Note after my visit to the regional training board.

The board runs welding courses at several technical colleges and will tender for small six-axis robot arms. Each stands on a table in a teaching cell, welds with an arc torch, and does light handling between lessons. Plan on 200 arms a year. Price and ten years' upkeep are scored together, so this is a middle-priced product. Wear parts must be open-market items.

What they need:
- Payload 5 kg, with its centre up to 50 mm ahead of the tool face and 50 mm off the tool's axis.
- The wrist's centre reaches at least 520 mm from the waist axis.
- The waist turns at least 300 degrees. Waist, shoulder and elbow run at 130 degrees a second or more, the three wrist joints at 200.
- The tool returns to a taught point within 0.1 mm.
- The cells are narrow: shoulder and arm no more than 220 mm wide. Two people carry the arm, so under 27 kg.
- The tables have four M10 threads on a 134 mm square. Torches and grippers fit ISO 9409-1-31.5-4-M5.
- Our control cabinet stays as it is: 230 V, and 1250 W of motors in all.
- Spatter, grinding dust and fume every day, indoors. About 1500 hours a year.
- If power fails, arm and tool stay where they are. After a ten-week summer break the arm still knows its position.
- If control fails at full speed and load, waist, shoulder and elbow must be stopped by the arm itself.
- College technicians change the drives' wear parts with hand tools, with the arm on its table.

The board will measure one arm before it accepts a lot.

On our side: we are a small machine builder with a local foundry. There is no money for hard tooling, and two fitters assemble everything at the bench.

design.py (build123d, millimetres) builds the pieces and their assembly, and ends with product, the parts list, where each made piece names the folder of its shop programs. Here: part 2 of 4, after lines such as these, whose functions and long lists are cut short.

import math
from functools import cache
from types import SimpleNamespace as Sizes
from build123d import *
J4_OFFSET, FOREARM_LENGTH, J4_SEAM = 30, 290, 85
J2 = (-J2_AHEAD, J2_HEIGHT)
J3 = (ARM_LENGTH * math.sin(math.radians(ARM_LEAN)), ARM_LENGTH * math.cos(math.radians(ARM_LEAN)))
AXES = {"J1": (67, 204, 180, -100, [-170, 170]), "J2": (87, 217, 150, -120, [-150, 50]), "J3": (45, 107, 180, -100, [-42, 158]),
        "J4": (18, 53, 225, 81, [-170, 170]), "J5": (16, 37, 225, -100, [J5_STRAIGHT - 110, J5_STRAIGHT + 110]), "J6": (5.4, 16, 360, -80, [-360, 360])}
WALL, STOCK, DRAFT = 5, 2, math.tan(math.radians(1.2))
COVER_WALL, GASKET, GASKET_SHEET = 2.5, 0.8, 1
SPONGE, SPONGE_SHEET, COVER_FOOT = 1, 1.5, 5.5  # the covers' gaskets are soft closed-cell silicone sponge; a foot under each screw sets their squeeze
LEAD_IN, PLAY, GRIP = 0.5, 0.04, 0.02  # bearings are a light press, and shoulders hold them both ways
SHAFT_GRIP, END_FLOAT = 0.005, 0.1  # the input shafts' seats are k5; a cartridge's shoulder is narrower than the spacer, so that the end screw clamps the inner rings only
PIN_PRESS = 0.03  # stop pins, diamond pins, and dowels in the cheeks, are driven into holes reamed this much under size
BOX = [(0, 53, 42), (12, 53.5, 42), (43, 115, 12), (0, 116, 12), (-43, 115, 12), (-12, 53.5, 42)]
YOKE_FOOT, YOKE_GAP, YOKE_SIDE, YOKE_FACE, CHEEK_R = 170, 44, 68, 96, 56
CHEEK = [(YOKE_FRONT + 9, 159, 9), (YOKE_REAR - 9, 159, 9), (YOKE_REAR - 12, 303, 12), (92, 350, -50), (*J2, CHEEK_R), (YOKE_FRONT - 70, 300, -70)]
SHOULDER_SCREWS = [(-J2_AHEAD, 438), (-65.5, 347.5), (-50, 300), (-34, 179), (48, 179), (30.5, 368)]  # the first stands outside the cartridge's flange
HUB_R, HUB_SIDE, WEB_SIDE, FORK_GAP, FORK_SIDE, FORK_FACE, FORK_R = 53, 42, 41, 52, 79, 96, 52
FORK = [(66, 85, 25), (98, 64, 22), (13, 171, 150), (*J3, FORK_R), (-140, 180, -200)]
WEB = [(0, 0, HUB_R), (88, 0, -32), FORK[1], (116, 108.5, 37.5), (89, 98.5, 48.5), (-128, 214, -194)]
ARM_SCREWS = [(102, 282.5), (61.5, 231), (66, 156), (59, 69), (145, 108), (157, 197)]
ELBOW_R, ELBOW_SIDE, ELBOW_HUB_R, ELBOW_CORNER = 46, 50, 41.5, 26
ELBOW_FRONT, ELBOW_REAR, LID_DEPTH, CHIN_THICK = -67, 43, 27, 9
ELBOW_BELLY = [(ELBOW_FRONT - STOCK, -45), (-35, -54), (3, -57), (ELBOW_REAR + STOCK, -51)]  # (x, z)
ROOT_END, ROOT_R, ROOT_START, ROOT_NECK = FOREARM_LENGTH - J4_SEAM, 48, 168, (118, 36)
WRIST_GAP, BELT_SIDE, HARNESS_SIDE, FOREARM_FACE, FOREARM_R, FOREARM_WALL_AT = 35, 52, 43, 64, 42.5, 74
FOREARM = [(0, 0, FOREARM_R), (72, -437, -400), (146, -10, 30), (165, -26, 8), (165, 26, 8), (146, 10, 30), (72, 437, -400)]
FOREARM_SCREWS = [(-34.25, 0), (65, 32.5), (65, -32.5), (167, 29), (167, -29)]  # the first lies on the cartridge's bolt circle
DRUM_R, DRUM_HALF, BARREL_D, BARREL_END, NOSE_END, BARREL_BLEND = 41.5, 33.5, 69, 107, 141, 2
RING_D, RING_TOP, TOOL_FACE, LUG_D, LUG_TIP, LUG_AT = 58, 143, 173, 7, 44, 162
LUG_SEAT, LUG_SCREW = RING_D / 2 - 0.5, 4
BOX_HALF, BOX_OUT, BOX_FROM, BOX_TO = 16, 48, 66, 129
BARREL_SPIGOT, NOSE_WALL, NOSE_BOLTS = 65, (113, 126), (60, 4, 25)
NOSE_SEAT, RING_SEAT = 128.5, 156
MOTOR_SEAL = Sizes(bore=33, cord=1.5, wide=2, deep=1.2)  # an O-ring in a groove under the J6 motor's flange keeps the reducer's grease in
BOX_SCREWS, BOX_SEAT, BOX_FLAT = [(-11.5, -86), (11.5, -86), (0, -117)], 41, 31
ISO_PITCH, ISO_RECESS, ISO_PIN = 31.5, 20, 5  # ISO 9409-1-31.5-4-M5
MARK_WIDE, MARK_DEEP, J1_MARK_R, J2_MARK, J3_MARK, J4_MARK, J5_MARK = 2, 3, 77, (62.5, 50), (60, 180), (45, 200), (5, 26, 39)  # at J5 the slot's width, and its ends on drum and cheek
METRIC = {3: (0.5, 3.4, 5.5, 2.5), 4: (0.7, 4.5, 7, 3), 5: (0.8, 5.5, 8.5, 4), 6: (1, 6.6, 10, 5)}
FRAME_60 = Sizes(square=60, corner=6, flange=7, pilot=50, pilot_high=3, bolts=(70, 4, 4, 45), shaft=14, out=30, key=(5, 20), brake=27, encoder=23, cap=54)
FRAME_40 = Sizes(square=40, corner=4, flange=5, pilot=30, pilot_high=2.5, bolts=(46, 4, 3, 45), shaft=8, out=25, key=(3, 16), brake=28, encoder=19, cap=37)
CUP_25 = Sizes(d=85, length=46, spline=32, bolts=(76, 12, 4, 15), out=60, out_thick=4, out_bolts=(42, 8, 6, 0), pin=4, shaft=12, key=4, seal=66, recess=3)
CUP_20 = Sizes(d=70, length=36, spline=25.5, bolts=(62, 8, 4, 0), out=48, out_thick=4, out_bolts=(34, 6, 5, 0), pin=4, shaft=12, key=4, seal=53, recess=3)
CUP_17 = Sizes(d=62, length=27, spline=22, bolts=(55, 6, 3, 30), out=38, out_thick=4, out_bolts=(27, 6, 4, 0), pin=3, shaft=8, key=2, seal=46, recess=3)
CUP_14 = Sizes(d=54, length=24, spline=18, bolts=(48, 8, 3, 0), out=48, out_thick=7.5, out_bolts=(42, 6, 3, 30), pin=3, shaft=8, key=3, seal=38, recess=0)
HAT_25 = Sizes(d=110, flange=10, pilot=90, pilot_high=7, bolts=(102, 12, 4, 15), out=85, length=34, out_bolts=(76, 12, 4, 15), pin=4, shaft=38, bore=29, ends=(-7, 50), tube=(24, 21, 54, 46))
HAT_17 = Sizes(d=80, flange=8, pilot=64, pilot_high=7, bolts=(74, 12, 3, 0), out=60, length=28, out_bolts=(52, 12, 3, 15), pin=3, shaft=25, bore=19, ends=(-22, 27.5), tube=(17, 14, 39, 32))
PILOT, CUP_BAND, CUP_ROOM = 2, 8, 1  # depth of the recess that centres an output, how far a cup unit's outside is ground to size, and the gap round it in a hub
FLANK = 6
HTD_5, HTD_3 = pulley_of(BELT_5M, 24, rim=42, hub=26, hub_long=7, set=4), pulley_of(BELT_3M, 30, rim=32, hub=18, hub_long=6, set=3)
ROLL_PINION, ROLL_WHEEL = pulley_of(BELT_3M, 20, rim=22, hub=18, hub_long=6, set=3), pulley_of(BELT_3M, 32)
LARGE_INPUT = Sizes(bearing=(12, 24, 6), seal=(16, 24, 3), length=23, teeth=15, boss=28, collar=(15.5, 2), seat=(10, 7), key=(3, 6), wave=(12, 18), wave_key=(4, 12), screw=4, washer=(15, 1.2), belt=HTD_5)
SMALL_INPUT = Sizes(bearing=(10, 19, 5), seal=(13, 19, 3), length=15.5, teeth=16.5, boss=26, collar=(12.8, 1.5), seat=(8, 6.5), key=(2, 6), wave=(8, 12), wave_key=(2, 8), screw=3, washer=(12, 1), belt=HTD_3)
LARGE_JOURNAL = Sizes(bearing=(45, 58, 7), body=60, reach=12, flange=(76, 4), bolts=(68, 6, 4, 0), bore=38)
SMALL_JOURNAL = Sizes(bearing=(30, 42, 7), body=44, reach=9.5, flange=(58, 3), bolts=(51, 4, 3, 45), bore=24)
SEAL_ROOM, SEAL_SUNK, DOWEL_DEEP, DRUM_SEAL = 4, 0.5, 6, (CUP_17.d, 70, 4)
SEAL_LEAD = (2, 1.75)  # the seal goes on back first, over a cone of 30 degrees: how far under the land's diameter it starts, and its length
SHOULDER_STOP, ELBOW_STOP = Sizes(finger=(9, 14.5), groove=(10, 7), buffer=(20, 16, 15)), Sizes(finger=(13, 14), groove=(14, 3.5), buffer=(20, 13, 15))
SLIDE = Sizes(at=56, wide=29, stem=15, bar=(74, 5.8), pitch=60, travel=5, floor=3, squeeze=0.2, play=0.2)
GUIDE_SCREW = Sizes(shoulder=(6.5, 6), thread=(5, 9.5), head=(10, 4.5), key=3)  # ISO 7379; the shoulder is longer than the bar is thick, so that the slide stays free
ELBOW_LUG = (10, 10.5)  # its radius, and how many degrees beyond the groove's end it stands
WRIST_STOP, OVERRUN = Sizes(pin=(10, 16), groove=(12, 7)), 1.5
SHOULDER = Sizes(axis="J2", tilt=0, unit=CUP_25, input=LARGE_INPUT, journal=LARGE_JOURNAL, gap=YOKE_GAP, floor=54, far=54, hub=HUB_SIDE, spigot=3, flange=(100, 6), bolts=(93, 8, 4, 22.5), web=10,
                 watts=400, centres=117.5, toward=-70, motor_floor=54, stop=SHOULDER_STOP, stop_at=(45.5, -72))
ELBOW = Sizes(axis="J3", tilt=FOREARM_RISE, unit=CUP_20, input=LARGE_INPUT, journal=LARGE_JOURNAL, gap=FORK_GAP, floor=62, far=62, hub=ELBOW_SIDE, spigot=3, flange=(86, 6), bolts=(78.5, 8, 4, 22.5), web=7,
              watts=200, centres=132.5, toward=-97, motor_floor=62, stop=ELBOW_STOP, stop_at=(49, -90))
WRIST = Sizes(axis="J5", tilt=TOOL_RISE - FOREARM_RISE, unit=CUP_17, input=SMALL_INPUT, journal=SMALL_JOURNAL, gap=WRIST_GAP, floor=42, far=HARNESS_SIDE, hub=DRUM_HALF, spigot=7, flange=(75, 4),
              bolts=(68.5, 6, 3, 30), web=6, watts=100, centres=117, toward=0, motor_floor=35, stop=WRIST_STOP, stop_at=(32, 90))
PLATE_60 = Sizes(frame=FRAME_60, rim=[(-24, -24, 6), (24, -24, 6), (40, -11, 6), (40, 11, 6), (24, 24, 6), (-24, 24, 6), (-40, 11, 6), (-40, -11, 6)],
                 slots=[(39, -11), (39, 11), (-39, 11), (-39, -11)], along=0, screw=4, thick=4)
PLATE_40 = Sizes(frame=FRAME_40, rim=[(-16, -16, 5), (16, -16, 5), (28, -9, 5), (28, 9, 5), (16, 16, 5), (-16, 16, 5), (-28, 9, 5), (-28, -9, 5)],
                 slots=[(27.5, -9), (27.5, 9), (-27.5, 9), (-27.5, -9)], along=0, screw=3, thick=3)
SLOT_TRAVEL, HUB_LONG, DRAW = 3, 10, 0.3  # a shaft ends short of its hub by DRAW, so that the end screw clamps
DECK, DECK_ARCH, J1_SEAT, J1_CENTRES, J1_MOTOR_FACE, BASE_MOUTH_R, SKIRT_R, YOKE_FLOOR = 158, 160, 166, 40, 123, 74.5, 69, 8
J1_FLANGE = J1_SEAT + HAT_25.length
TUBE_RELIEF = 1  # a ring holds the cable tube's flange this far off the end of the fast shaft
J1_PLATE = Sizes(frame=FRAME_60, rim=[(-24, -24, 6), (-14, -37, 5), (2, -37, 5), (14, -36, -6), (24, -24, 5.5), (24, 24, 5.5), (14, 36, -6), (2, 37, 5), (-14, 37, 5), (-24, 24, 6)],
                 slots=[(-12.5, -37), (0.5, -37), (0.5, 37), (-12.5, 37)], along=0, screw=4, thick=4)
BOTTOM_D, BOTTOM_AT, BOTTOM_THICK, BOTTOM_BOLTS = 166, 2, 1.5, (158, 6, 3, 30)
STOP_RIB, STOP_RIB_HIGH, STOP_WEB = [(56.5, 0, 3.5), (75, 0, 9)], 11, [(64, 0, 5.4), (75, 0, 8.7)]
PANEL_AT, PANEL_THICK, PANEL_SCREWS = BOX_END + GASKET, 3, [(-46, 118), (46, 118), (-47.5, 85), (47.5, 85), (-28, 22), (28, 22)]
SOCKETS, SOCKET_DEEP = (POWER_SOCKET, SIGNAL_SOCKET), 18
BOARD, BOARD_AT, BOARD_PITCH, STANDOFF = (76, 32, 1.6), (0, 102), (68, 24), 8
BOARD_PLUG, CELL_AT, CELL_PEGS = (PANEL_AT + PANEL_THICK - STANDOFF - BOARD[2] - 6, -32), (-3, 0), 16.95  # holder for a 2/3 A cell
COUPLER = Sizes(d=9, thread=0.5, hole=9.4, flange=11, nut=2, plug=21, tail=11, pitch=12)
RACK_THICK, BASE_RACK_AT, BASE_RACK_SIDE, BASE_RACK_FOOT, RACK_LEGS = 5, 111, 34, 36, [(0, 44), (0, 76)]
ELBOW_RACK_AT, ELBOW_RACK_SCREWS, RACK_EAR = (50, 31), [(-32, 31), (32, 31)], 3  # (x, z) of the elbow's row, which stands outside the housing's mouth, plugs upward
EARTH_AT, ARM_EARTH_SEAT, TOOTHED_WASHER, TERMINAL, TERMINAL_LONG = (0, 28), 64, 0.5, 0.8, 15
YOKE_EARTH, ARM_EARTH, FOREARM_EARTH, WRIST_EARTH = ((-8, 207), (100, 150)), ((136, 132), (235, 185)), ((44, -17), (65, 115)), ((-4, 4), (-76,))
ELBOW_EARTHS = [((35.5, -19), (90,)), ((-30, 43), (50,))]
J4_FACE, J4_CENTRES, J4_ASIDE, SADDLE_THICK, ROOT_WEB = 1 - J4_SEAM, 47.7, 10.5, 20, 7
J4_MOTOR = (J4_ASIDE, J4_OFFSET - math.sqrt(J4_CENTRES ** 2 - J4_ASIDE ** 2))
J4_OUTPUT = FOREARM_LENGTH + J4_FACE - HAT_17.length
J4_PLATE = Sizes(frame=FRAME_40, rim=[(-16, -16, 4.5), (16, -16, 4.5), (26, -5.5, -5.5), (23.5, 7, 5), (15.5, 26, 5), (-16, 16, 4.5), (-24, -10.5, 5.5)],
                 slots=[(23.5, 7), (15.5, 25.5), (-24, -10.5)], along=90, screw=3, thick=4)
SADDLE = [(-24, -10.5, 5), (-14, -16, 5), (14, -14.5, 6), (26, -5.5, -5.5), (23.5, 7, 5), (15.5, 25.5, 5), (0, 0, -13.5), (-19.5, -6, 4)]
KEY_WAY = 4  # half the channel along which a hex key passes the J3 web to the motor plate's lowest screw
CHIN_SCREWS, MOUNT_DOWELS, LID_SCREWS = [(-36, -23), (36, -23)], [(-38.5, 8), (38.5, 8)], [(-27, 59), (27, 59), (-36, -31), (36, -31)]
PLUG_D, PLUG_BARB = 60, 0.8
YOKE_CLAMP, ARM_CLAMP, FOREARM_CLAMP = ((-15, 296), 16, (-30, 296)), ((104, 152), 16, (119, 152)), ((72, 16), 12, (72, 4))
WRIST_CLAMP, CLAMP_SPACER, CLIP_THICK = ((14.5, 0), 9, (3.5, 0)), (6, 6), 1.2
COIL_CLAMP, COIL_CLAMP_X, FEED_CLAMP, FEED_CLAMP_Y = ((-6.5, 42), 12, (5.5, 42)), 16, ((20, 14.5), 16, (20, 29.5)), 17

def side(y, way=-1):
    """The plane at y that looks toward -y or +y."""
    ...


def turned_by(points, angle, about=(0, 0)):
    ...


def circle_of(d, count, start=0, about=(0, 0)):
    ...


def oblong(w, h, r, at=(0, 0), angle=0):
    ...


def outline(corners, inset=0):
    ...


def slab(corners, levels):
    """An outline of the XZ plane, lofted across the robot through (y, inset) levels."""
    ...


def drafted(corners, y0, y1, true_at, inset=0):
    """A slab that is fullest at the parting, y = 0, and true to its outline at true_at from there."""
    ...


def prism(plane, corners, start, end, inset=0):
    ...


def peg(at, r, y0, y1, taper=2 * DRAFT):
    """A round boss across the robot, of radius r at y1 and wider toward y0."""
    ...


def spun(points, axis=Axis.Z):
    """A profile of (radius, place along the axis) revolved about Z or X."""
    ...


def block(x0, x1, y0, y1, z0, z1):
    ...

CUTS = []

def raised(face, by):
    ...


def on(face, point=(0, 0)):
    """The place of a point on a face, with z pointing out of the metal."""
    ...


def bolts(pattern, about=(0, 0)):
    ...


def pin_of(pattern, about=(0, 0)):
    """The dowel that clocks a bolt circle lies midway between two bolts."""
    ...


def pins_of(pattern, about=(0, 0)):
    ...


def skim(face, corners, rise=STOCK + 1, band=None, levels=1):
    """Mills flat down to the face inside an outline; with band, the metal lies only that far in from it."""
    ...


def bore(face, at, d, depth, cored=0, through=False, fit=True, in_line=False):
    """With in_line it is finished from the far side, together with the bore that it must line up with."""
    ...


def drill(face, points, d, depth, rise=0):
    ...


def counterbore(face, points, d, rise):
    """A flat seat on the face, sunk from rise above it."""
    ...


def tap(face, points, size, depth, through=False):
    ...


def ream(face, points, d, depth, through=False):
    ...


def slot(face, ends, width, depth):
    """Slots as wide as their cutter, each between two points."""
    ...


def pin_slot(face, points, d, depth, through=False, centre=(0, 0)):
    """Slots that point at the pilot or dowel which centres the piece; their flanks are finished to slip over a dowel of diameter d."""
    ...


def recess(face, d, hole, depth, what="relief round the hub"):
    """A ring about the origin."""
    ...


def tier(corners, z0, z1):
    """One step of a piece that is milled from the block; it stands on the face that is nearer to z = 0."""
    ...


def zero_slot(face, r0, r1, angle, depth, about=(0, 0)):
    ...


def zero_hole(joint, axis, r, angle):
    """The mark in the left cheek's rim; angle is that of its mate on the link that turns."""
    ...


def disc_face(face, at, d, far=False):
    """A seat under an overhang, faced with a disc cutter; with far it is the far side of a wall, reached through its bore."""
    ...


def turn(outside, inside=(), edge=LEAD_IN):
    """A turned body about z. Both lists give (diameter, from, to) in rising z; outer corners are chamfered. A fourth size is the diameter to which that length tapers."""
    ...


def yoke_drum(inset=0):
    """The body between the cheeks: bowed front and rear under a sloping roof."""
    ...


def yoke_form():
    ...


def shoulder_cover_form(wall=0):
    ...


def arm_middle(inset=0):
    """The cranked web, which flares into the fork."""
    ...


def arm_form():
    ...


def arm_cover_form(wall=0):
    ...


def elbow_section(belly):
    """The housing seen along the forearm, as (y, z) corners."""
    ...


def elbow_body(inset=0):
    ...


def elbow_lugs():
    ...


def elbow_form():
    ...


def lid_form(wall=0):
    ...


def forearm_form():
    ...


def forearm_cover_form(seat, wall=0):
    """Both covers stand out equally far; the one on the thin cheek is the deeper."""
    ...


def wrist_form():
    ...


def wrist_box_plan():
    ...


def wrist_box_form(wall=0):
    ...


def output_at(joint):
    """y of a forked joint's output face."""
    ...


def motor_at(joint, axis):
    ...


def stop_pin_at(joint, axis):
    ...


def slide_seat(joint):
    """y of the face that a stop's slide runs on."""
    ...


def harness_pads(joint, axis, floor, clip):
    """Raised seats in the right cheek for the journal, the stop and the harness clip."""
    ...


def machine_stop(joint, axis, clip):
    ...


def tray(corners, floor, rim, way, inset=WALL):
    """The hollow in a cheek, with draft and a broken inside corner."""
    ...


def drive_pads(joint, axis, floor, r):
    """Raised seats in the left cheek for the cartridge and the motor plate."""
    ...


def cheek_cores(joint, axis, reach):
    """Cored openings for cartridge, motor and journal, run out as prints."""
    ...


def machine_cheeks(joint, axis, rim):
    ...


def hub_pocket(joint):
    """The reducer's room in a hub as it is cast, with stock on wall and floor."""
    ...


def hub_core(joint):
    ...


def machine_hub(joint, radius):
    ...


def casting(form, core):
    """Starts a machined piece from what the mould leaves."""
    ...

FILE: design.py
@cache
def yoke_mould():
    floor, deck = YOKE_GAP + WALL, J1_FLANGE + YOKE_FLOOR
    with BuildPart() as form:
        add(yoke_form())
        for way in (-1, 1):
            with BuildPart(mode=Mode.SUBTRACT):
                add(tray(CHEEK, floor, YOKE_SIDE, way))
                add(slab(oblong(200, 100, 3, (0, deck - 45)), [(way * (floor - 1), -1), (way * 75, 0)]), mode=Mode.SUBTRACT)
                add([peg(at, 4.5, way * (floor - 1), way * 75) for at in (*SHOULDER_SCREWS[:3], SHOULDER_SCREWS[5])], mode=Mode.SUBTRACT)
                pads = drive_pads(SHOULDER, J2, floor, CHEEK_R - WALL + 1) if way < 0 else harness_pads(SHOULDER, J2, floor, YOKE_CLAMP)
                for pad in pads:
                    add(pad, mode=Mode.SUBTRACT)
    with BuildPart() as core:
        add(block(-100, 100, -YOKE_GAP, YOKE_GAP, 255, 465))
        add(yoke_drum(), mode=Mode.SUBTRACT)
        add(yoke_drum(WALL) & block(-100, 100, -YOKE_GAP, YOKE_GAP, deck, 400))
        with BuildPart():  # the skirt round the waist reducer
            add(spun([(0, YOKE_FOOT - 10), (SKIRT_R, YOKE_FOOT - 10), (SKIRT_R, J1_FLANGE), (SKIRT_R - 3, J1_FLANGE + 3), (HAT_25.d / 2 + 4, J1_FLANGE + 3), (HAT_25.d / 2, J1_FLANGE - STOCK),
                      (HAT_25.pilot / 2 - STOCK, J1_FLANGE - STOCK), (HAT_25.pilot / 2 - STOCK, deck + 1), (0, deck + 1)]))
            add(block(-100, 100, WALL - 0.5 - YOKE_SIDE, YOKE_SIDE - WALL + 0.5, 0, 400), mode=Mode.INTERSECT)
            add([peg(SHOULDER_SCREWS[3], 4.5, way * YOKE_SIDE, way * (YOKE_SIDE - 11)) for way in (-1, 1)], mode=Mode.SUBTRACT)
            add(prism(Plane.XY, STOP_RIB, 0, YOKE_FOOT + STOP_RIB_HIGH), mode=Mode.SUBTRACT)
            add(prism(Plane.XY, STOP_WEB, YOKE_FOOT, deck), mode=Mode.SUBTRACT)
        add(block(-84, 84, -YOKE_SIDE - 5, YOKE_SIDE + 5, YOKE_FOOT - 30, YOKE_FOOT - STOCK))
        add(cheek_cores(SHOULDER, J2, 90))
        add(prism(side(0), [(-34, 228, 10), (38, 228, 10), (38, 290, 10), (20, 298, 10), (-34, 278, 10)], -YOKE_GAP + 8, -90))  # harness window
    return form.part, core.part


def make_shoulder_yoke():
    seat = ("-Z", J1_FLANGE)
    with BuildPart() as yoke:
        casting(*yoke_mould())
        skim(("-Z", YOKE_FOOT), oblong(170, 148, 10), band=42)
        disc_face(seat, (0, 0), HAT_25.d + 6)
        bore(seat, (0, 0), HAT_25.pilot, YOKE_FLOOR, HAT_25.pilot - 2 * STOCK, through=True)
        tap(seat, bolts(HAT_25.bolts), 4, 10)
        zero_slot(("-Z", YOKE_FOOT), J1_MARK_R, J1_MARK_R + 3, 180, MARK_DEEP)
        zero_hole(SHOULDER, J2, CHEEK_R, J2_MARK[1])
        for rim in (("-Y", -YOKE_SIDE), ("+Y", YOKE_SIDE)):
            skim(rim, [(u, v, r + 4) for u, v, r in CHEEK], band=18)
            skim(rim, oblong(125, 52, 10, (1.5, YOKE_FOOT + 22)))
            tap(rim, SHOULDER_SCREWS, 3, 7.5)
        machine_stop(SHOULDER, J2, YOKE_CLAMP)
        machine_cheeks(SHOULDER, J2, YOKE_SIDE)
        tap(("+Y", YOKE_SIDE), [YOKE_EARTH[0]], 4, 8)
    return yoke.part


@cache
def arm_mould():
    floor, web = FORK_GAP + WALL, output_at(SHOULDER) + SHOULDER.web + STOCK
    with BuildPart() as form:
        add(arm_form())
        add(hub_pocket(SHOULDER), mode=Mode.SUBTRACT)
        for way in (-1, 1):
            with BuildPart(mode=Mode.SUBTRACT):
                add(tray(FORK, floor, FORK_SIDE, way))
                add([peg(at, 3.6, way * (floor - 1), way * 85) for at in ARM_SCREWS], mode=Mode.SUBTRACT)
                pads = drive_pads(ELBOW, J3, floor, FORK_R - WALL + 1) if way < 0 else [*harness_pads(ELBOW, J3, floor, ARM_CLAMP), peg(ARM_EARTH[0], 5.5, floor - 1, ARM_EARTH_SEAT + STOCK)]
                for pad in pads:
                    add(pad, mode=Mode.SUBTRACT)
    with BuildPart() as core:
        add(arm_middle(WALL))
        add(peg((0, 0), CUP_25.d / 2 + 6.5, -60, web, 0), mode=Mode.SUBTRACT)
        add(peg((0, 0), HUB_R + 1, 60, HUB_SIDE - 10, 0), mode=Mode.SUBTRACT)
        add(hub_core(SHOULDER))
        add(cheek_cores(ELBOW, J3, 100))
        add(prism(side(0), oblong(64, 66, 12, motor_at(ELBOW, J3), ELBOW.toward), -FORK_GAP + 8, -100))  # harness window
        with BuildPart():  # the fork's gap
            add([block(35, 185, -FORK_GAP, FORK_GAP, 125, 310), block(102, 185, -FORK_GAP, FORK_GAP, 30, 126)])
            add(drafted(WEB, -FORK_GAP - 1, FORK_GAP + 1, WEB_SIDE), mode=Mode.SUBTRACT)
    return form.part, core.part


def make_upper_arm():
    with BuildPart() as arm:
        casting(*arm_mould())
        for way, looks in ((-1, "-Y"), (1, "+Y")):
            skim((looks, way * FORK_SIDE), [(u, v, r + 4) for u, v, r in FORK], band=18)
            tap((looks, way * FORK_SIDE), ARM_SCREWS, 3, 8)
        counterbore(("-Y", 1 - WEB_SIDE), turned_by([(J2_MARK[0], 0)], J2_MARK[1]), 6, STOCK)
        zero_slot(("-Y", -WEB_SIDE), CHEEK_R, J2_MARK[0], J2_MARK[1], 1.8)
        zero_hole(ELBOW, J3, FORK_R, J3_MARK[1])
        machine_hub(SHOULDER, HUB_R + 1)
        machine_stop(ELBOW, J3, ARM_CLAMP)
        machine_cheeks(ELBOW, J3, FORK_SIDE)
        skim(("+Y", ARM_EARTH_SEAT), [(*ARM_EARTH[0], 8)])
        tap(("+Y", ARM_EARTH_SEAT), [ARM_EARTH[0]], 4, 7.5)
    return arm.part


def j4_bolts():
    """The roll reducer's bolt circle: the five that go on into the housing, and the rest."""
    ring = bolts(HAT_17.bolts, (0, J4_OFFSET))
    long = [ring[k] for k in (0, 2, 3, 4, 6)]
    return long, [at for at in ring if at not in long]


@cache
def elbow_mould():
    front, rear = ELBOW_FRONT - STOCK, ELBOW_REAR + STOCK
    with BuildPart() as form:
        add(elbow_form())
        add(hub_pocket(ELBOW), mode=Mode.SUBTRACT)
    with BuildPart() as core:
        add(elbow_body(WALL - 0.5))
        add(peg((0, 0), CUP_20.d / 2 + 5.5, -60, output_at(ELBOW) + ELBOW.web + STOCK, 0), mode=Mode.SUBTRACT)
        add(peg((0, 0), LARGE_JOURNAL.bearing[1] / 2 + 5, 60, ELBOW_SIDE - 10, 0), mode=Mode.SUBTRACT)
        y, z = j4_screws()[-1]
        add(block(-ELBOW_HUB_R - 1, ELBOW_HUB_R + 1, y - KEY_WAY, y + KEY_WAY, z - KEY_WAY, z + KEY_WAY))
        for points, x0, x1 in ((j4_bolts()[0] + CHIN_SCREWS + MOUNT_DOWELS, front - 1, front + 17), (LID_SCREWS, rear - 14, rear + 1)):
            add([prism(Plane.YZ, [(y, z, 3.5), (y * 1.3, 15 + (z - 15) * 1.3, 3.5)], x0, x1) for y, z in points], mode=Mode.SUBTRACT)
        add([prism(Plane.YZ, [(y, z, 4.5), (math.copysign(ELBOW_R - 4, y), z, 4.5)], rear - 13, rear + 1) for y, z in ELBOW_RACK_SCREWS + [at for at, _ in ELBOW_EARTHS]], mode=Mode.SUBTRACT)
        add(hub_core(ELBOW))
        add([block(front - 25, front, -52, 52, -52, 82), block(rear, rear + 25, -52, 52, -58, 82)])
    return form.part, core.part


def make_elbow_housing():
    front, rear = ("-X", ELBOW_FRONT), ("+X", ELBOW_REAR)
    with BuildPart() as elbow:
        casting(*elbow_mould())
        for at in elbow_lugs():
            skim(("+Y", ELBOW_SIDE), [(*at, ELBOW_LUG[0] + 2)])
        machine_hub(ELBOW, ELBOW_HUB_R + 2)
        for face, (_, belly) in ((front, ELBOW_BELLY[0]), (rear, ELBOW_BELLY[-1])):
            skim(face, [(y, z, r + 3) for y, z, r in elbow_section(belly)], band=26)
        tap(front, j4_bolts()[0] + CHIN_SCREWS, 3, 11)
        ream(front, MOUNT_DOWELS[:1], 4, DOWEL_DEEP)
        pin_slot(front, MOUNT_DOWELS[1:], 4, DOWEL_DEEP, centre=MOUNT_DOWELS[0])
        tap(rear, LID_SCREWS + ELBOW_RACK_SCREWS, 3, 8)
        tap(rear, [at for at, _ in ELBOW_EARTHS], 4, 8)
        zero_slot(("-Y", -ELBOW_R), FORK_R, *J3_MARK, 2)
    return elbow.part


def j4_screws():
    return turned_by(J4_PLATE.slots, 0, J4_MOTOR)


@cache
def roll_mount_mould():
    """The elbow's front is a casting of its own, on which the roll drive is built."""
    shape, chin = elbow_section(ELBOW_BELLY[0][1] - 0.5), ELBOW_FRONT - CHIN_THICK
    with BuildPart() as form:
        add(Solid.make_loft([Plane.YZ.offset(x) * outline(shape, inset) for x, inset in ((ELBOW_FRONT + STOCK, 0), (chin + 5, 0.2), (chin, 4))], ruled=True))
        add(Pos(0, 0, J4_OFFSET) * spun([(16, ELBOW_FRONT - 1), (ELBOW_R - 0.4, ELBOW_FRONT - 1), (ELBOW_R - 0.8, J4_FACE - STOCK), (0, J4_FACE - STOCK), (0, ELBOW_FRONT - 1)], Axis.X))
        add(Pos(0, *turned_by([(J4_MARK[0], 0)], J4_MARK[1], (0, J4_OFFSET))[0]) * spun([(0, ELBOW_FRONT + STOCK), (5, ELBOW_FRONT + STOCK), (4.4, J4_FACE - STOCK), (0, J4_FACE - STOCK)], Axis.X))  # zero mark
        add(Pos(0, 0, J4_OFFSET) * spun([(0, ELBOW_FRONT + 3), (15.5, ELBOW_FRONT + 3), (16, J4_FACE + 5), (29.5, J4_FACE + 5), (30, J4_FACE - 3), (0, J4_FACE - 3)], Axis.X), mode=Mode.SUBTRACT)
    return form.part, None


def make_roll_mount():
    front, rear, axis, deep = ("-X", J4_FACE), ("+X", ELBOW_FRONT), (0, J4_OFFSET), HAT_17.pilot_high + 0.5
    with BuildPart() as mount:
        add(roll_mount_mould()[0])
        skim(rear, oblong(100, 132, 20, (0, 15)))
        tap(rear, j4_screws(), J4_PLATE.screw, 6.8)
        ream(rear, MOUNT_DOWELS, 4, DOWEL_DEEP)
        counterbore(raised(rear, -3), [J4_MOTOR], FRAME_40.shaft + 2 * SLOT_TRAVEL, 3.1)  # room for the motor's shaft
        skim(front, [(*axis, ELBOW_R + 5)], band=24)
        zero_slot(front, J4_MARK[0] + 1.5, ROOT_R + 2, J4_MARK[1], MARK_DEEP, axis)
        bore(front, axis, HAT_17.pilot, deep, 31)
        bore(raised(front, -deep), axis, 36, ELBOW_FRONT - J4_FACE - deep, 31, through=True, fit=False)
        drill(front, j4_bolts()[0], 3.4, ELBOW_FRONT - J4_FACE)
        tap(front, j4_bolts()[1], 3, 10)
        counterbore(("-X", ELBOW_FRONT - 5), CHIN_SCREWS, 6, CHIN_THICK - 4)
        drill(("-X", ELBOW_FRONT - 5), CHIN_SCREWS, 3.4, 5)
    return mount.part


@cache
def forearm_mould():
    floor, web, inner = WRIST_GAP + WALL, J4_OUTPUT - ROOT_WEB - STOCK, WRIST.motor_floor - 6
    with BuildPart() as form:
        add(forearm_form())
        with BuildPart(mode=Mode.SUBTRACT):
            add(tray(FOREARM, floor, BELT_SIDE, -1, WALL - 0.7))
            add([peg(at, 4, 1 - floor, -60) for at in FOREARM_SCREWS[1:]], mode=Mode.SUBTRACT)
            add(drive_pads(WRIST, (0, 0), floor, FOREARM_R - WALL + 1.5)[0], mode=Mode.SUBTRACT)
            bay = slab(oblong(78, 100, 3, motor_at(WRIST, (0, 0))), [(1 - WRIST.motor_floor, 0), (-floor - 3, -0.5)])  # the floor steps down under the motor plate
            add(tray(FOREARM, WRIST.motor_floor + STOCK, floor, -1, WALL - 0.1) & bay)
    with BuildPart() as core:
        add(slab(FOREARM, [(-inner, WALL - 0.5), (HARNESS_SIDE - WALL, WALL - 0.5)]) & block(FOREARM_WALL_AT + WALL, web, -60, 60, -60, 60))
        add([peg(at, 4.2, HARNESS_SIDE, HARNESS_SIDE - 11) for at in FOREARM_SCREWS[3:]], mode=Mode.SUBTRACT)
        add(block(-65, FOREARM_WALL_AT, -WRIST_GAP, WRIST_GAP, -62, 62))
        add(spun([(0, FOREARM_WALL_AT - 1), (PLUG_D / 2, FOREARM_WALL_AT - 1), (PLUG_D / 2, web), (21, web), (21, J4_OUTPUT + PILOT), (ROOT_R - 8, J4_OUTPUT + PILOT), (ROOT_R - WALL, J4_OUTPUT + PILOT + 3),
                  (ROOT_R - WALL, ROOT_END + STOCK), (ROOT_R + 4, ROOT_END + STOCK), (ROOT_R + 4, ROOT_END + 28), (0, ROOT_END + 28)], Axis.X))
        add(cheek_cores(WRIST, (0, 0), 72))
        add(prism(side(0), oblong(76, 58, 8, (121, 0)), -HARNESS_SIDE + 12, -72))  # harness window
    return form.part, core.part

def make_forearm():
    right, web = ("+Y", HARNESS_SIDE), ("+X", J4_OUTPUT)
    with BuildPart() as forearm:
        casting(*forearm_mould())
        skim(("-Y", -BELT_SIDE), [(u, v, r + 2) for u, v, r in FOREARM], band=14)
        tap(("-Y", -BELT_SIDE), FOREARM_SCREWS[1:], 3, 8)
        skim(right, [(u, v, r + 1.2) for u, v, r in FOREARM], ROOT_R - HARNESS_SIDE + 1)
        tap(right, FOREARM_SCREWS[3:], 3, 7)
        tap(right, FOREARM_SCREWS[:3], 3, HARNESS_SIDE - WRIST_GAP, through=True)
        tap(right, [FOREARM_CLAMP[2]], 3, 5.6)
        tap(right, [FOREARM_EARTH[0]], 4, HARNESS_SIDE - WRIST_GAP, through=True)
        machine_cheeks(WRIST, (0, 0), BELT_SIDE)
        ream(right, [stop_pin_at(WRIST, (0, 0))], WRIST_STOP.pin[0] - PIN_PRESS, HARNESS_SIDE - WRIST_GAP, through=True)
        slot(("-X", -FOREARM_R - 0.5), [((1 - WRIST_GAP, 0), (-J5_MARK[2], 0))], J5_MARK[0], 1.7)
        skim(("+X", ROOT_END), [(0, 0, ROOT_R + 4)], band=12)
        zero_slot(("+X", ROOT_END), J4_MARK[0] + 1.5, ROOT_R + 2, J4_MARK[1], MARK_DEEP)
        bore(raised(web, PILOT), (0, 0), HAT_17.out, PILOT, 42)
        disc_face(raised(web, -ROOT_WEB), (0, 0), PLUG_D - 1, far=True)
        drill(web, bolts(HAT_17.out_bolts), 3.4, ROOT_WEB)
        ream(web, pin_of(HAT_17.out_bolts), HAT_17.pin - PIN_PRESS, ROOT_WEB, through=True)
    return forearm.part


def nose_bolts():
    d, count, start = NOSE_BOLTS
    return circle_of(d, count, start)


@cache
def wrist_mould():
    web = output_at(WRIST) + WRIST.web + STOCK
    with BuildPart() as core:
        add(hub_pocket(WRIST))
        add(peg((0, 0), CUP_17.d / 2 - 0.5, -DRUM_HALF - 25, -DRUM_HALF - STOCK, 0))
        add(slab([(0, 0, DRUM_R - WALL)], [(web, 2), (web + 2, 0), (DRUM_HALF - 12, 0), (DRUM_HALF - 10, 2)]))
        add(hub_core(WRIST))
        add([prism(Plane.XY, oblong(46, 46, 10), -BARREL_END - 10, -CUP_17.d / 2 + 1), prism(Plane.XY, oblong(46, 46, 10), -40, -15) & block(-30, 30, -30, output_at(WRIST) - PILOT - STOCK, -50, 0)])
        add([block(15, BARREL_D / 2 + 12, -7, 7, -BARREL_END - 10, -BOX_FROM - 7), block(15, 27, web, 7, -BOX_FROM - 8, -20)])  # the motor plug's room behind the side box, and its lead's way
        add(spun([(0, -BARREL_END - 28), (BARREL_D / 2 + 4, -BARREL_END - 28), (BARREL_D / 2 + 4, -BARREL_END - STOCK), (0, -BARREL_END - STOCK)]))
    return wrist_form(), core.part


def box_seat():
    """The flat under the side box's gasket."""
    skim(("+X", BOX_FLAT), oblong(2 * BOX_HALF + 14, BOX_TO - BOX_FROM + 1, 6.5, (0, -(BOX_FROM + BOX_TO) / 2)), BARREL_D / 2 - BOX_FLAT + 0.5)


def make_wrist_housing():
    end = ("-Z", -BARREL_END)
    with BuildPart() as wrist:
        casting(*wrist_mould())
        machine_hub(WRIST, DRUM_R + 8)  # as far out as the barrel passes between the cheeks
        tap(("-Y", output_at(WRIST)), [WRIST_CLAMP[2]], 3, WRIST.web + STOCK, through=True)
        tap(("-Y", output_at(WRIST)), [WRIST_EARTH[0]], 4, WRIST.web + STOCK, through=True)
        skim(end, [(0, 0, BARREL_D / 2 + 4)], band=17)
        bore(end, (0, 0), BARREL_SPIGOT, PILOT, 44)
        tap(raised(end, -PILOT), nose_bolts(), 3, 8)
        bore(("-Y", -DRUM_HALF), (0, 0), DRUM_SEAL[1], DRUM_SEAL[2], CUP_17.d)
        box_seat()
        tap(("+X", BOX_FLAT), BOX_SCREWS[:2], 3, 8, through=True)
        slot(("-X", -DRUM_R - 0.5), [((-J5_MARK[1], 0), (-DRUM_HALF - 1, 0))], J5_MARK[0], 1.7)
    return wrist.part


# ---------------------------------------------------------------- Covers and gaskets
def hollow_cover(form, room, looks, rim, screws):
    """A shell with a boss and a sunk seat for each screw; screws are (point, foot, seat), measured like the rim."""
    out = 1 if looks[0] == "+" else -1
    add(form)
    add(room, mode=Mode.SUBTRACT)
    for at, foot, seat in screws:
        add(on((looks, out * rim), at) * Solid.make_cylinder(4.6, 40) & form)
        if foot < rim:
            add(on((looks, out * foot), at) * Solid.make_cylinder(3.2, rim - foot + 0.5))
        else:
            add(on((looks, out * (rim - SPONGE)), at) * Solid.make_cylinder(COVER_FOOT / 2, SPONGE + 0.5))
    add([on((looks, out * seat), at) * spun([(0, -20), (1.7, -20), (1.7, 0), (3.1, 0), (3.1, 40), (0, 40)]) for at, _, seat in screws], mode=Mode.SUBTRACT)


def shoulder_seats():
    rim = YOKE_SIDE + SPONGE
    return [(at, rim, rim + (8 if at[1] > 330 else 2)) for at in SHOULDER_SCREWS]


def arm_seats():
    return [(at, FORK_SIDE + SPONGE, FORK_SIDE + SPONGE + 2) for at in ARM_SCREWS]


def forearm_seats(way):
    rim = (BELT_SIDE if way < 0 else HARNESS_SIDE) + SPONGE
    front = WRIST.floor + WRIST.flange[1] if way < 0 else HARNESS_SIDE  # on the left this screw goes into the cartridge
    return [(at, front if at is FOREARM_SCREWS[0] else rim, rim + 1.5) for at in FOREARM_SCREWS]


def lid_seats():
    return [(at, ELBOW_REAR + SPONGE, ELBOW_REAR + SPONGE + 2) for at in LID_SCREWS]


def box_seats():
    return [(at, BOX_FLAT + SPONGE, BOX_SEAT) for at in BOX_SCREWS]


@cache
def make_left_shoulder_cover():
    with BuildPart() as cover:
        hollow_cover(shoulder_cover_form(), shoulder_cover_form(COVER_WALL), "-Y", YOKE_SIDE + SPONGE, shoulder_seats())
    return cover.part


def make_right_shoulder_cover():
    return mirror(make_left_shoulder_cover(), Plane.XZ)


@cache
def make_left_arm_cover():
    with BuildPart() as cover:
        hollow_cover(arm_cover_form(), arm_cover_form(COVER_WALL), "-Y", FORK_SIDE + SPONGE, arm_seats())
    return cover.part


def make_right_arm_cover():
    return mirror(make_left_arm_cover(), Plane.XZ)


def make_left_forearm_cover(way=-1):
    seat = BELT_SIDE if way < 0 else HARNESS_SIDE
    with BuildPart() as cover:
        hollow_cover(forearm_cover_form(seat), forearm_cover_form(seat, COVER_WALL - 0.3), "-Y", seat + SPONGE, forearm_seats(way))
    return cover.part


def make_right_forearm_cover():
    return mirror(make_left_forearm_cover(1), Plane.XZ)


def elbow_couplers():
    """(x, y) of each."""
    return [(ELBOW_RACK_AT[0], (1.5 - k) * COUPLER.pitch) for k in range(4)]


def base_couplers(way):
    return [(way * BASE_RACK_SIDE, BASE_RACK_FOOT + k * COUPLER.pitch) for k in range(len(AXES))]


def make_elbow_lid():
    with BuildPart() as lid:
        hollow_cover(lid_form(), lid_form(COVER_WALL), "+X", ELBOW_REAR + SPONGE, lid_seats())
    return lid.part


def make_wrist_box():
    with BuildPart() as box:
        hollow_cover(wrist_box_form(), wrist_box_form(2), "+X", BOX_FLAT + SPONGE, box_seats())
    return box.part


def make_coupler_rack():
    """Stands on two legs behind the connector plate and comes out with it."""
    high = (len(AXES) - 1) * COUPLER.pitch
    with BuildPart() as rack:
        with BuildSketch(Plane.YZ.offset(BASE_RACK_AT)):
            with Locations((0, BASE_RACK_FOOT + high / 2)):
                RectangleRounded(2 * BASE_RACK_SIDE + 13, high + 13, 6.4)
            with Locations(*base_couplers(1), *base_couplers(-1)):
                Circle(COUPLER.hole / 2, mode=Mode.SUBTRACT)
            with Locations(*[(way * (BASE_RACK_SIDE - 1.5) / 2, BASE_RACK_FOOT + high / 2) for way in (-1, 1)]):
                RectangleRounded(BASE_RACK_SIDE - 13, high - 4, 4, mode=Mode.SUBTRACT)
        extrude(amount=-RACK_THICK)
        with BuildSketch(Plane.YZ.offset(BASE_RACK_AT)):
            with Locations(*RACK_LEGS):
                Circle(5)
        extrude(amount=PANEL_AT - BASE_RACK_AT)
        add([prism(Plane.YZ, [(*at, 1.15)], PANEL_AT - 9, PANEL_AT) for at in RACK_LEGS], mode=Mode.SUBTRACT)
    return rack.part


def make_elbow_rack():
    """Screwed across the housing's mouth, so that the lid comes off alone and leaves the four plugs in the open.
    Its arm carries a clip for the leads on each side of them, and the coil lets it be drawn out to reach those."""
    (x, z), (coil_y, coil_z), (feed_x, feed_z) = ELBOW_RACK_AT, COIL_CLAMP[2], FEED_CLAMP[2]
    half, post = 2 * COUPLER.pitch + 1, 8
    with BuildPart() as rack:
        with BuildSketch(Plane.XY.offset(z)):
            with Locations((x, 0)):
                RectangleRounded(2 * (x - ELBOW_REAR), 2 * half, 5)
            with Locations((ELBOW_REAR + RACK_EAR / 2, 0)):
                Rectangle(RACK_EAR, 2 * ELBOW_RACK_SCREWS[1][0] - post)
            with Locations((COIL_CLAMP_X, coil_y - post / 2)):
                Rectangle(x - COIL_CLAMP_X, FEED_CLAMP_Y - coil_y + post / 2, align=Align.MIN)
            with Locations(*elbow_couplers()):
                Circle(COUPLER.hole / 2, mode=Mode.SUBTRACT)
        extrude(amount=RACK_THICK)
        add([prism(Plane.YZ, oblong(12, 10, 3, (y - math.copysign(1.5, y), high)), ELBOW_REAR, ELBOW_REAR + RACK_EAR) for y, high in ELBOW_RACK_SCREWS])
        add([prism(Plane.YZ, [(*at, METRIC[3][1] / 2)], ELBOW_REAR, x) for at in ELBOW_RACK_SCREWS], mode=Mode.SUBTRACT)
        add(block(COIL_CLAMP_X, COIL_CLAMP_X + post, coil_y - post / 2, coil_y + post / 2, z, coil_z + post / 2))
        add(prism(Plane.YZ, [(coil_y, coil_z, 1.15)], COIL_CLAMP_X, COIL_CLAMP_X + post), mode=Mode.SUBTRACT)
        add(block(feed_x - post / 2, feed_x + post / 2, coil_y - post / 2, FEED_CLAMP_Y, feed_z - post / 2, z + RACK_THICK))
        add(peg((feed_x, feed_z), 1.15, coil_y - post / 2, FEED_CLAMP_Y, 0), mode=Mode.SUBTRACT)
    return rack.part


def gasket(corners, screws, hole=COVER_FOOT, thick=SPONGE_SHEET, window=None):
    """Sponge is squeezed by a third under a cover, solid silicone by a fifth under a steel plate."""
    with BuildPart() as sheet:
        with BuildSketch():
            add(Face(outline(corners, 0.3)))
            add(Face(outline(window) if window else outline(corners, 4)), mode=Mode.SUBTRACT)
            with Locations(*screws):
                Circle(4.6)
            add(Face(outline(corners, 0.3)), mode=Mode.INTERSECT)
            with Locations(*screws):
                Circle(hole / 2, mode=Mode.SUBTRACT)
        extrude(amount=thick)
    return sheet.part


def make_shoulder_gasket():
    return gasket([(u, max(v, YOKE_FOOT + 1 + r), r) for u, v, r in CHEEK], SHOULDER_SCREWS)


def make_arm_gasket():
    return gasket(FORK, ARM_SCREWS)


def make_forearm_gasket():
    return gasket(FOREARM, FOREARM_SCREWS[1:])


def make_lid_gasket():
    return gasket(elbow_section(ELBOW_BELLY[-1][1]), LID_SCREWS)


def make_box_gasket():
    return gasket(wrist_box_plan(), BOX_SCREWS, window=oblong(2 * BOX_HALF - 8, BARREL_END - BOX_FROM - 2, 3, (0, -(BOX_FROM + BARREL_END) / 2 - 3)))


def make_panel_gasket():
    return gasket(BOX, PANEL_SCREWS, METRIC[4][1], GASKET_SHEET)


def make_bottom_gasket():
    return gasket([(0, 0, BOTTOM_D / 2)], bolts(BOTTOM_BOLTS), METRIC[3][1], GASKET_SHEET)


# ---------------------------------------------------------------- Turned pieces, along z
def unit_bolts(unit):
    """The size 14 unit's bolts stand in pairs beside the motor's flats."""
    return circle_of(unit.bolts[0], 4, -15) + circle_of(unit.bolts[0], 4, 15) if unit is CUP_14 else bolts(unit.bolts)


def cup_pilot(unit):
    """The recess in a cup unit's input face, just outside its O-ring."""
    return unit.seal + 4


def cartridge(joint):
    """Its pilot centres the reducer on the input shaft's bearings and seal, and the reducer's ground band centres both in the cheek.
    Its screws clamp the reducer's torque into the cheek; two dowels in radial slots clock it and back them up."""
    (_, seat, wide), long, (d, thick), unit = joint.input.bearing, joint.input.length, joint.flange, joint.unit
    outer, inner, shoulder = -joint.spigot - thick, -SEAL_ROOM - wide, wide + END_FLOAT - long
    step = [(unit.d - 0.5, -joint.spigot, -unit.recess)] * (joint.spigot > unit.recess)
    with BuildPart() as body:
        turn([(joint.input.boss, -long, outer), (d, outer, -joint.spigot), *step, (cup_pilot(unit) - PLAY / 2, -unit.recess, 0)],
             [(seat - GRIP / 2, -long, shoulder), (seat - 3, shoulder, inner), (seat - GRIP / 2, inner, 0)])
        drill(("-Z", outer), bolts(joint.bolts), METRIC[joint.bolts[2]][1], thick)
        pin_slot(("-Z", outer), [(u, -v) for u, v in pins_of(joint.bolts)], unit.pin, thick, through=True)
        drill(("-Z", outer), unit_bolts(unit), METRIC[unit.bolts[2]][1], -outer - unit.recess)
        if joint is WRIST:
            tap(("-Z", outer), [FOREARM_SCREWS[0]], 3, thick, through=True)
    return body.part


def make_shoulder_cartridge():
    return cartridge(SHOULDER)


def make_elbow_cartridge():
    return cartridge(ELBOW)


def make_wrist_cartridge():
    return cartridge(WRIST)


def key_places(kit):
    """z of the middles of an input shaft's pulley key and wave generator key."""
    return -kit.length - (kit.seat[1] - DRAW) / 2, kit.collar[1] + kit.wave[1] / 2


def input_shaft(kit):
    """Pulley and wave generator are keyed to it, and each is drawn up by an end screw, the pulley against the bearing's inner ring and the generator against its shoulder. The seal's land is induction hardened and plunge ground."""
    thick, end = kit.collar[1], DRAW - kit.length - kit.seat[1]
    tip, land, cone = thick + kit.wave[1] - DRAW, kit.seal[0], thick - SEAL_LEAD[1]
    with BuildPart() as shaft:
        turn([(kit.seat[0] - PLAY / 2, end, DRAW - kit.length), (kit.bearing[0] + SHAFT_GRIP, DRAW - kit.length, -SEAL_ROOM),
              (land, -SEAL_ROOM, cone), (land, cone, thick, land - SEAL_LEAD[0]), (kit.wave[0] - PLAY / 2, thick, tip)], edge=0.3)
        for d, (wide, long), middle, open_end in zip((kit.seat[0], kit.wave[0]), (kit.key, kit.wave_key), key_places(kit), (2, 0)):
            slot(("+X", d / 2), [((0, middle - (long - wide) / 2 - open_end), (0, middle + (long - wide) / 2))], wide, 0.6 * wide)
        for face in (("-Z", end), ("+Z", tip)):
            tap(face, [(0, 0)], kit.screw, 2.75 * kit.screw)
    return shaft.part


def make_large_input_shaft():
    return input_shaft(LARGE_INPUT)


def make_small_input_shaft():
    return input_shaft(SMALL_INPUT)


def sleeve(d, hole, long):
    with BuildPart() as ring:
        turn([(d, 0, long)], [(hole, 0, long)], 0)
    return ring.part


def make_large_bearing_spacer():
    return sleeve(15, LARGE_INPUT.bearing[0] + 0.2, LARGE_INPUT.length - SEAL_ROOM - 2 * LARGE_INPUT.bearing[2])


def make_small_bearing_spacer():
    return sleeve(SMALL_INPUT.collar[0], SMALL_INPUT.bearing[0] + 0.2, SMALL_INPUT.length - SEAL_ROOM - 2 * SMALL_INPUT.bearing[2])


def tooth_forms(pulley):
    """Corner circles round each groove, the first on +x: a tip, the root, the next tip."""
    (root, deep, tip), flank = pulley.groove, math.radians(FLANK)
    root_at, tip_at = pulley.d / 2 - deep + root, pulley.d / 2 - tip - 0.01
    half = FLANK + math.degrees(math.asin((root + tip - root_at * math.sin(flank)) / tip_at))
    form = [*turned_by([(tip_at, 0, tip)], -half), (root_at, 0, -root), *turned_by([(tip_at, 0, tip)], half)]
    return [corner for k in range(pulley.teeth) for corner in turned_by(form, 360 * k / pulley.teeth)]


def teeth(pulley, top):
    """HTD grooves, with flared flanks and rounded tips, from the open end at z = top down to the flange."""
    CUTS.append(dict(kind="teeth", face=("+Z", top), belt=pulley))
    gaps = Face(Wire.make_circle(pulley.d / 2 + 1), [outline(tooth_forms(pulley))])
    add(Solid.extrude(Pos(0, 0, top - pulley.wide) * gaps, (0, 0, pulley.wide + 0.01)), mode=Mode.SUBTRACT)


def keyway(d, wide, z0, z1):
    reach = d / 2 + 0.45 * wide
    CUTS.append(dict(kind="keyway", wide=wide, reach=reach, z0=z0, z1=z1))
    add(block(0, reach, -wide / 2, wide / 2, z0, z1), mode=Mode.SUBTRACT)


def cross_taps(z, d, hole, size, angles):
    CUTS.append(dict(kind="cross", z=z, d=d, hole=hole, size=size, angles=angles))
    add([Rot(0, 0, angle) * on(("+X", 0), (0, z)) * Solid.make_cylinder(size / 2, d / 2 + 1) for angle in angles], mode=Mode.SUBTRACT)


def motor_pulley(belt, frame):
    """Hub and flange face the motor; the teeth stand on z = 0."""
    foot = -1 - belt.hub_long
    with BuildPart() as pulley:
        turn([(belt.hub, foot, -1), (belt.rim, -1, 0), (belt.d, 0, belt.wide)], [(frame.shaft, foot, belt.wide)], 0.3)
        teeth(belt, belt.wide)
        keyway(frame.shaft, frame.key[0], foot, belt.wide)
        cross_taps(-1 - belt.hub_long / 2, belt.hub, frame.shaft, belt.set, [90])
    return pulley.part


def make_large_motor_pulley():
    return motor_pulley(HTD_5, FRAME_60)


def make_small_motor_pulley():
    return motor_pulley(HTD_3, FRAME_40)


def make_roll_motor_pulley():
    return motor_pulley(ROLL_PINION, FRAME_40)


def pulley_seat(kit):
    """z of the ends of a shaft pulley's keyed bore; the upper one bears on the bearing's inner ring."""
    top = kit.teeth + kit.belt.wide - kit.length
    return top - kit.seat[1], top


def make_large_shaft_pulley():
    """A bell over the cartridge's boss, with its flange outboard."""
    kit, belt, (foot, top) = LARGE_INPUT, LARGE_INPUT.belt, pulley_seat(LARGE_INPUT)
    with BuildPart() as pulley:
        turn([(belt.rim, foot, 0), (belt.d, 0, belt.wide)], [(kit.seat[0], foot, top), (kit.boss + 1, top, belt.wide)], 0.3)
        recess(("+Z", top), kit.boss + 1, kit.collar[0], 1)
        teeth(belt, belt.wide)
        keyway(kit.seat[0], kit.key[0], foot, top)
    return pulley.part


def make_small_shaft_pulley():
    """The flange lies outboard."""
    kit, belt, (foot, top) = SMALL_INPUT, SMALL_INPUT.belt, pulley_seat(SMALL_INPUT)
    with BuildPart() as pulley:
        turn([(belt.rim, -2, 0), (belt.d, 0, belt.wide), (kit.collar[0], belt.wide, top)], [(kit.washer[0] + 3, -2, foot), (kit.seat[0], foot, top)], 0.3)
        teeth(belt, belt.wide)
        keyway(kit.seat[0], kit.key[0], foot, top)
    return pulley.part


def hollow_pulley(belt, unit):
    """Its hub grips a hollow input shaft and is the belt's flange."""
    with BuildPart() as pulley:
        turn([(unit.shaft + 9, -HUB_LONG, 0), (belt.d, 0, belt.wide)], [(unit.shaft, -HUB_LONG, -2), (unit.tube[0] + 2, -2, belt.wide)], 0.3)
        teeth(belt, belt.wide)
        cross_taps(-1 - HUB_LONG / 2, unit.shaft + 9, unit.shaft, 4, [0, 90])
    return pulley.part


def make_waist_pulley():
    return hollow_pulley(HTD_5, HAT_25)


def make_roll_pulley():
    return hollow_pulley(ROLL_WHEEL, HAT_17)


def journal(kit):
    """The hollow pivot opposite a reducer; its flange sits on z = 0."""
    (seat, _, wide), (d, thick) = kit.bearing, kit.flange
    tip, shoulder = -kit.reach - wide, 0.5 - kit.reach
    with BuildPart() as pivot:
        turn([(seat - PLAY / 2, tip, shoulder), (kit.body - PLAY, shoulder, 0), (d, 0, thick)], [(kit.bore, tip, shoulder + 3), (kit.body - 8, shoulder + 3, thick)], 0.8)
        drill(("+Z", thick), bolts(kit.bolts), METRIC[kit.bolts[2]][1], thick)
    return pivot.part


def make_large_journal():
    return journal(LARGE_JOURNAL)


def make_small_journal():
    return journal(SMALL_JOURNAL)


def cable_tube(unit, long):
    """Keeps the harness off the fast hollow shaft."""
    d, hole, flange, pitch = unit.tube
    with BuildPart() as tube:
        turn([(d, -long, 0), (flange, 0, 3)], [(hole, -long, 3)], 0.6)
        drill(("+Z", 3), circle_of(pitch, 3), 3.4, 3)
    return tube.part


def make_waist_tube():
    return cable_tube(HAT_25, HAT_25.ends[1] - HAT_25.ends[0] + HTD_5.wide + 3 + TUBE_RELIEF)


def make_roll_tube():
    return cable_tube(HAT_17, HAT_17.length - HAT_17.ends[0] + HTD_3.wide + 3)


def make_wrist_nose():
    rear, front = NOSE_WALL
    with BuildPart() as nose:
        turn([(BARREL_D, -NOSE_END, -BARREL_END - 0.1), (BARREL_SPIGOT - PLAY, -BARREL_END - 0.1, PILOT - BARREL_END)],
             [(CUP_14.d + 2, -NOSE_END, -front - PILOT), (CUP_14.d, -front - PILOT, -front), (FRAME_40.pilot, -front, -rear), (CUP_14.d + 0.5, -rear, PILOT - BARREL_END)], 0.3)
        counterbore(("-Z", -NOSE_SEAT), nose_bolts(), 6, NOSE_END - NOSE_SEAT + 0.1)
        drill(("+Z", PILOT - BARREL_END), nose_bolts(), 3.4, NOSE_SEAT - BARREL_END + PILOT)
        drill(("+Z", -rear), unit_bolts(CUP_14), 3.4, front - rear)
        tap(("+Z", -rear), bolts(FRAME_40.bolts), 3, 9)
        recess(("+Z", -rear), MOTOR_SEAL.bore + 2 * MOTOR_SEAL.wide, MOTOR_SEAL.bore, MOTOR_SEAL.deep, "groove for the O-ring")
        box_seat()
        tap(("+X", BOX_FLAT), BOX_SCREWS[2:], 3, 7)
    return nose.part


def make_output_ring():
    face, output = ("-Z", -TOOL_FACE), -NOSE_WALL[1] - CUP_14.length
    with BuildPart() as ring:
        turn([(RING_D, -TOOL_FACE, -RING_TOP)], [(ISO_RECESS, -TOOL_FACE, -RING_SEAT), (32, -RING_SEAT, output), (CUP_14.out, output, -RING_TOP)], 0.8)
        tap(face, circle_of(ISO_PITCH, 4, 45), 5, 10)  # ISO 9409-1-31.5-4-M5
        ream(face, circle_of(ISO_PITCH, 1), ISO_PIN, 7)
        counterbore(("-Z", -RING_SEAT), bolts(CUP_14.out_bolts), 6, TOOL_FACE - RING_SEAT + 0.1)
        drill(("+Z", output), bolts(CUP_14.out_bolts), 3.4, RING_SEAT + output)
        pin_slot(("+Z", output), pin_of(CUP_14.out_bolts), CUP_14.pin, DOWEL_DEEP)
        counterbore(("+X", LUG_SEAT), [(0, -LUG_AT)], LUG_D + 0.5, 1)
        tap(("+X", LUG_SEAT), [(0, -LUG_AT)], LUG_SCREW, 10)
    return ring.part


def make_index_lug():
    """A sleeve whose tip is the head of its screw."""
    return sleeve(LUG_D, LUG_SCREW + 0.2, LUG_TIP - LUG_SEAT - LUG_SCREW)


# ---------------------------------------------------------------- Stops of J2 and J3
def stop_slide(joint):
    """The bar's underside is z = 0, the finger points to -z, and x leads away from the joint's axis."""
    (wide, long), (bar, thick), at = joint.stop.finger, SLIDE.bar, joint.stop_at[0] - SLIDE.at
    near, far, fork = at - wide / 2, SLIDE.wide / 2, (GUIDE_SCREW.shoulder[0] + SLIDE.play) / 2
    stem, tip = 0.5 - joint.stop.buffer[1] - SLIDE.play, joint.hub - joint.stop.groove[1] + 0.5 - slide_seat(joint)
    edge = min(near - 1.5, -far - 1)  # the bar closes the pocket against dust
    with BuildPart() as slide:
        tier(oblong(far + 1 - edge, bar, 3, ((edge + far + 1) / 2, 0)), 0, thick)
        tier(oblong(far - 2 - near, SLIDE.stem, 1.5, ((near + far - 2) / 2, 0)), stem, 0)
        tier([(at, (wide - long) / 2, wide / 2), (at, (long - wide) / 2, wide / 2)], tip, stem)
        for way in (-1, 1):
            skim(("+Z", -0.5), [(0, way * (SLIDE.pitch / 2 - SLIDE.travel), fork), (0, way * (bar / 2 + 2), fork)], thick + 0.6, levels=4)
    return slide.part


def make_shoulder_stop():
    return stop_slide(SHOULDER)


def make_elbow_stop():
    return stop_slide(ELBOW)


def stop_buffer(stop):
    """Cut from polyurethane bar of 95 Shore A; it works along y."""
    wide, high, thick = stop.buffer
    with BuildPart() as buffer:
        with BuildSketch():
            Rectangle(wide, thick)
        extrude(amount=high)
    return buffer.part


def make_shoulder_buffer():
    return stop_buffer(SHOULDER_STOP)


def make_elbow_buffer():
    return stop_buffer(ELBOW_STOP)


# ---------------------------------------------------------------- Laser-cut plates and the board, on z = 0
def motor_plate(plate):
    frame, clear = plate.frame, METRIC[plate.screw][1]
    with BuildPart() as sheet:
        with BuildSketch():
            add(Face(outline(plate.rim)))
            Circle(frame.pilot / 2 + 0.15, mode=Mode.SUBTRACT)
            with Locations(*plate.slots):
                SlotCenterToCenter(SLOT_TRAVEL, clear, rotation=plate.along, mode=Mode.SUBTRACT)
        extrude(amount=plate.thick)
        tap(("+Z", plate.thick), bolts(frame.bolts), frame.bolts[2], plate.thick, through=True)
    return sheet.part


def make_waist_motor_plate():
    return motor_plate(J1_PLATE)


def make_large_motor_plate():
    return motor_plate(PLATE_60)

def make_roll_motor_plate():
    return motor_plate(J4_PLATE)


def make_wrist_motor_plate():
    return motor_plate(PLATE_40)


def make_motor_saddle():
    """Carries the roll motor's plate over the belt, and leads the motor's heat into the roll mount."""
    with BuildPart() as saddle:
        with BuildSketch():
            add(Face(outline(SADDLE)))
        extrude(amount=SADDLE_THICK)
        drill(("+Z", SADDLE_THICK), J4_PLATE.slots, METRIC[J4_PLATE.screw][1], SADDLE_THICK)
    return saddle.part


def make_tube_spacer():
    """Lies under the waist tube's flange, on the reducer's cover and clear of its shaft."""
    _, _, flange, pitch = HAT_25.tube
    with BuildPart() as spacer:
        with BuildSketch():
            Circle(flange / 2)
            Circle(HAT_25.shaft / 2 + TUBE_RELIEF, mode=Mode.SUBTRACT)
            with Locations(*circle_of(pitch, 3)):
                Circle(METRIC[3][1] / 2, mode=Mode.SUBTRACT)
        extrude(amount=TUBE_RELIEF)
    return spacer.part


def make_bottom_plate():
    with BuildPart() as plate:
        with BuildSketch():
            Circle(BOTTOM_D / 2)
            with Locations(*bolts(BOTTOM_BOLTS)):
                Circle(1.7, mode=Mode.SUBTRACT)
        extrude(amount=BOTTOM_THICK)
    return plate.part


def socket_screws():
    return [at for socket in SOCKETS for at in circle_of(socket.pitch * math.sqrt(2), 4, 45, socket.at)]


def board_holes(about=(0, 0)):
    return [(about[0] + a * BOARD_PITCH[0] / 2, about[1] + b * BOARD_PITCH[1] / 2) for a in (-1, 1) for b in (-1, 1)]


def make_connector_plate():
    with BuildPart() as plate:
        with BuildSketch():
            add(Face(outline(BOX, 0.3)))
            for points, d in ((PANEL_SCREWS + [EARTH_AT], 4.5), (RACK_LEGS, 3.2), (board_holes(BOARD_AT), 4.2), *[([socket.at], socket.shell) for socket in SOCKETS]):
                with Locations(*points):
                    Circle(d / 2, mode=Mode.SUBTRACT)
        extrude(amount=PANEL_THICK)
        tap(("+Z", PANEL_THICK), socket_screws(), 3, PANEL_THICK, through=True)
    return plate.part


def make_battery_board():
    with BuildPart() as board:
        with BuildSketch():
            RectangleRounded(*BOARD[:2], 2)
            with Locations(*board_holes(), *circle_of(CELL_PEGS, 2, 0, CELL_AT)):
                Circle(1.6, mode=Mode.SUBTRACT)
        extrude(amount=BOARD[2])
    return board.part


# ---------------------------------------------------------------- Bought parts, along z
def ring(d, hole, z0, z1):
    return spun([(hole / 2, z0), (d / 2, z0), (d / 2, z1), (hole / 2, z1)])


def holes(points, d, z0, z1):
    add([Solid.make_cylinder(d / 2, z1 - z0, Plane((*at, z0))) for at in points], mode=Mode.SUBTRACT)


def hexagon(across, z0, z1):
    return Solid.extrude(Face(Wire.make_polygon([(*at, z0) for at in circle_of(across / math.cos(math.radians(30)), 6)])), (0, 0, z1 - z0))


@cache
def make_screw(kind, size, long):
    """ISO 4762 cap screws, ISO 7380 button heads and ISO 4026 set screws."""
    _, _, head, key = METRIC[size]
    r, tip = size / 2, [(0, -long), (0.38 * size, -long), (size / 2, 0.12 * size - long), (size / 2, 0)]
    top = {"ISO4762": [(head / 2, 0), (head / 2, 0.9 * size), (0.45 * head, size), (0, size)], "ISO4026": [(0, 0)],
           "ISO7380": [(0.95 * size, 0), (0.95 * size, 0.08 * size), (0.86 * size, 0.24 * size), (0.42 * size, 0.55 * size), (0, 0.55 * size)]}[kind]
    with BuildPart() as screw:
        add(spun(tip + top))
        add(hexagon({"ISO4762": key, "ISO7380": 0.63 * size, "ISO4026": r}[kind], top[-1][1] - 0.45 * size, top[-1][1]), mode=Mode.SUBTRACT)
    return screw.part


def make_tapping_screw():
    """2.9 x 9.5, with a pan head."""
    with BuildPart() as screw:
        add(spun([(0, -9.5), (0.3, -9.5), (1.45, -7.2), (1.45, 0), (2.75, 0), (2.75, 1.4), (1.8, 2.4), (0, 2.4)]))
        add([Rot(0, 0, angle) * block(-1.4, 1.4, -0.35, 0.35, 1, 3) for angle in (0, 90)], mode=Mode.SUBTRACT)
    return screw.part


def make_guide_screw():
    """ISO 7379 shoulder screw; the end of its shoulder is z = 0."""
    (d, long), (size, thread), (head, high) = GUIDE_SCREW.shoulder, GUIDE_SCREW.thread, GUIDE_SCREW.head
    r, top = (d - PLAY) / 2, long + high
    with BuildPart() as screw:
        add(spun([(0, -thread), (0.38 * size, -thread), (size / 2, 0.12 * size - thread), (size / 2, 0), (r, 0), (r, long), (head / 2, long), (head / 2, top - 0.6), (head / 2 - 0.6, top), (0, top)]))
        add(hexagon(GUIDE_SCREW.key, top - high / 2, top), mode=Mode.SUBTRACT)
    return screw.part


def make_dowel(d, long):
    return spun([(0, 0), (0.4 * d, 0), (d / 2, 0.1 * d), (d / 2, long - 0.1 * d), (0.4 * d, long), (0, long)])
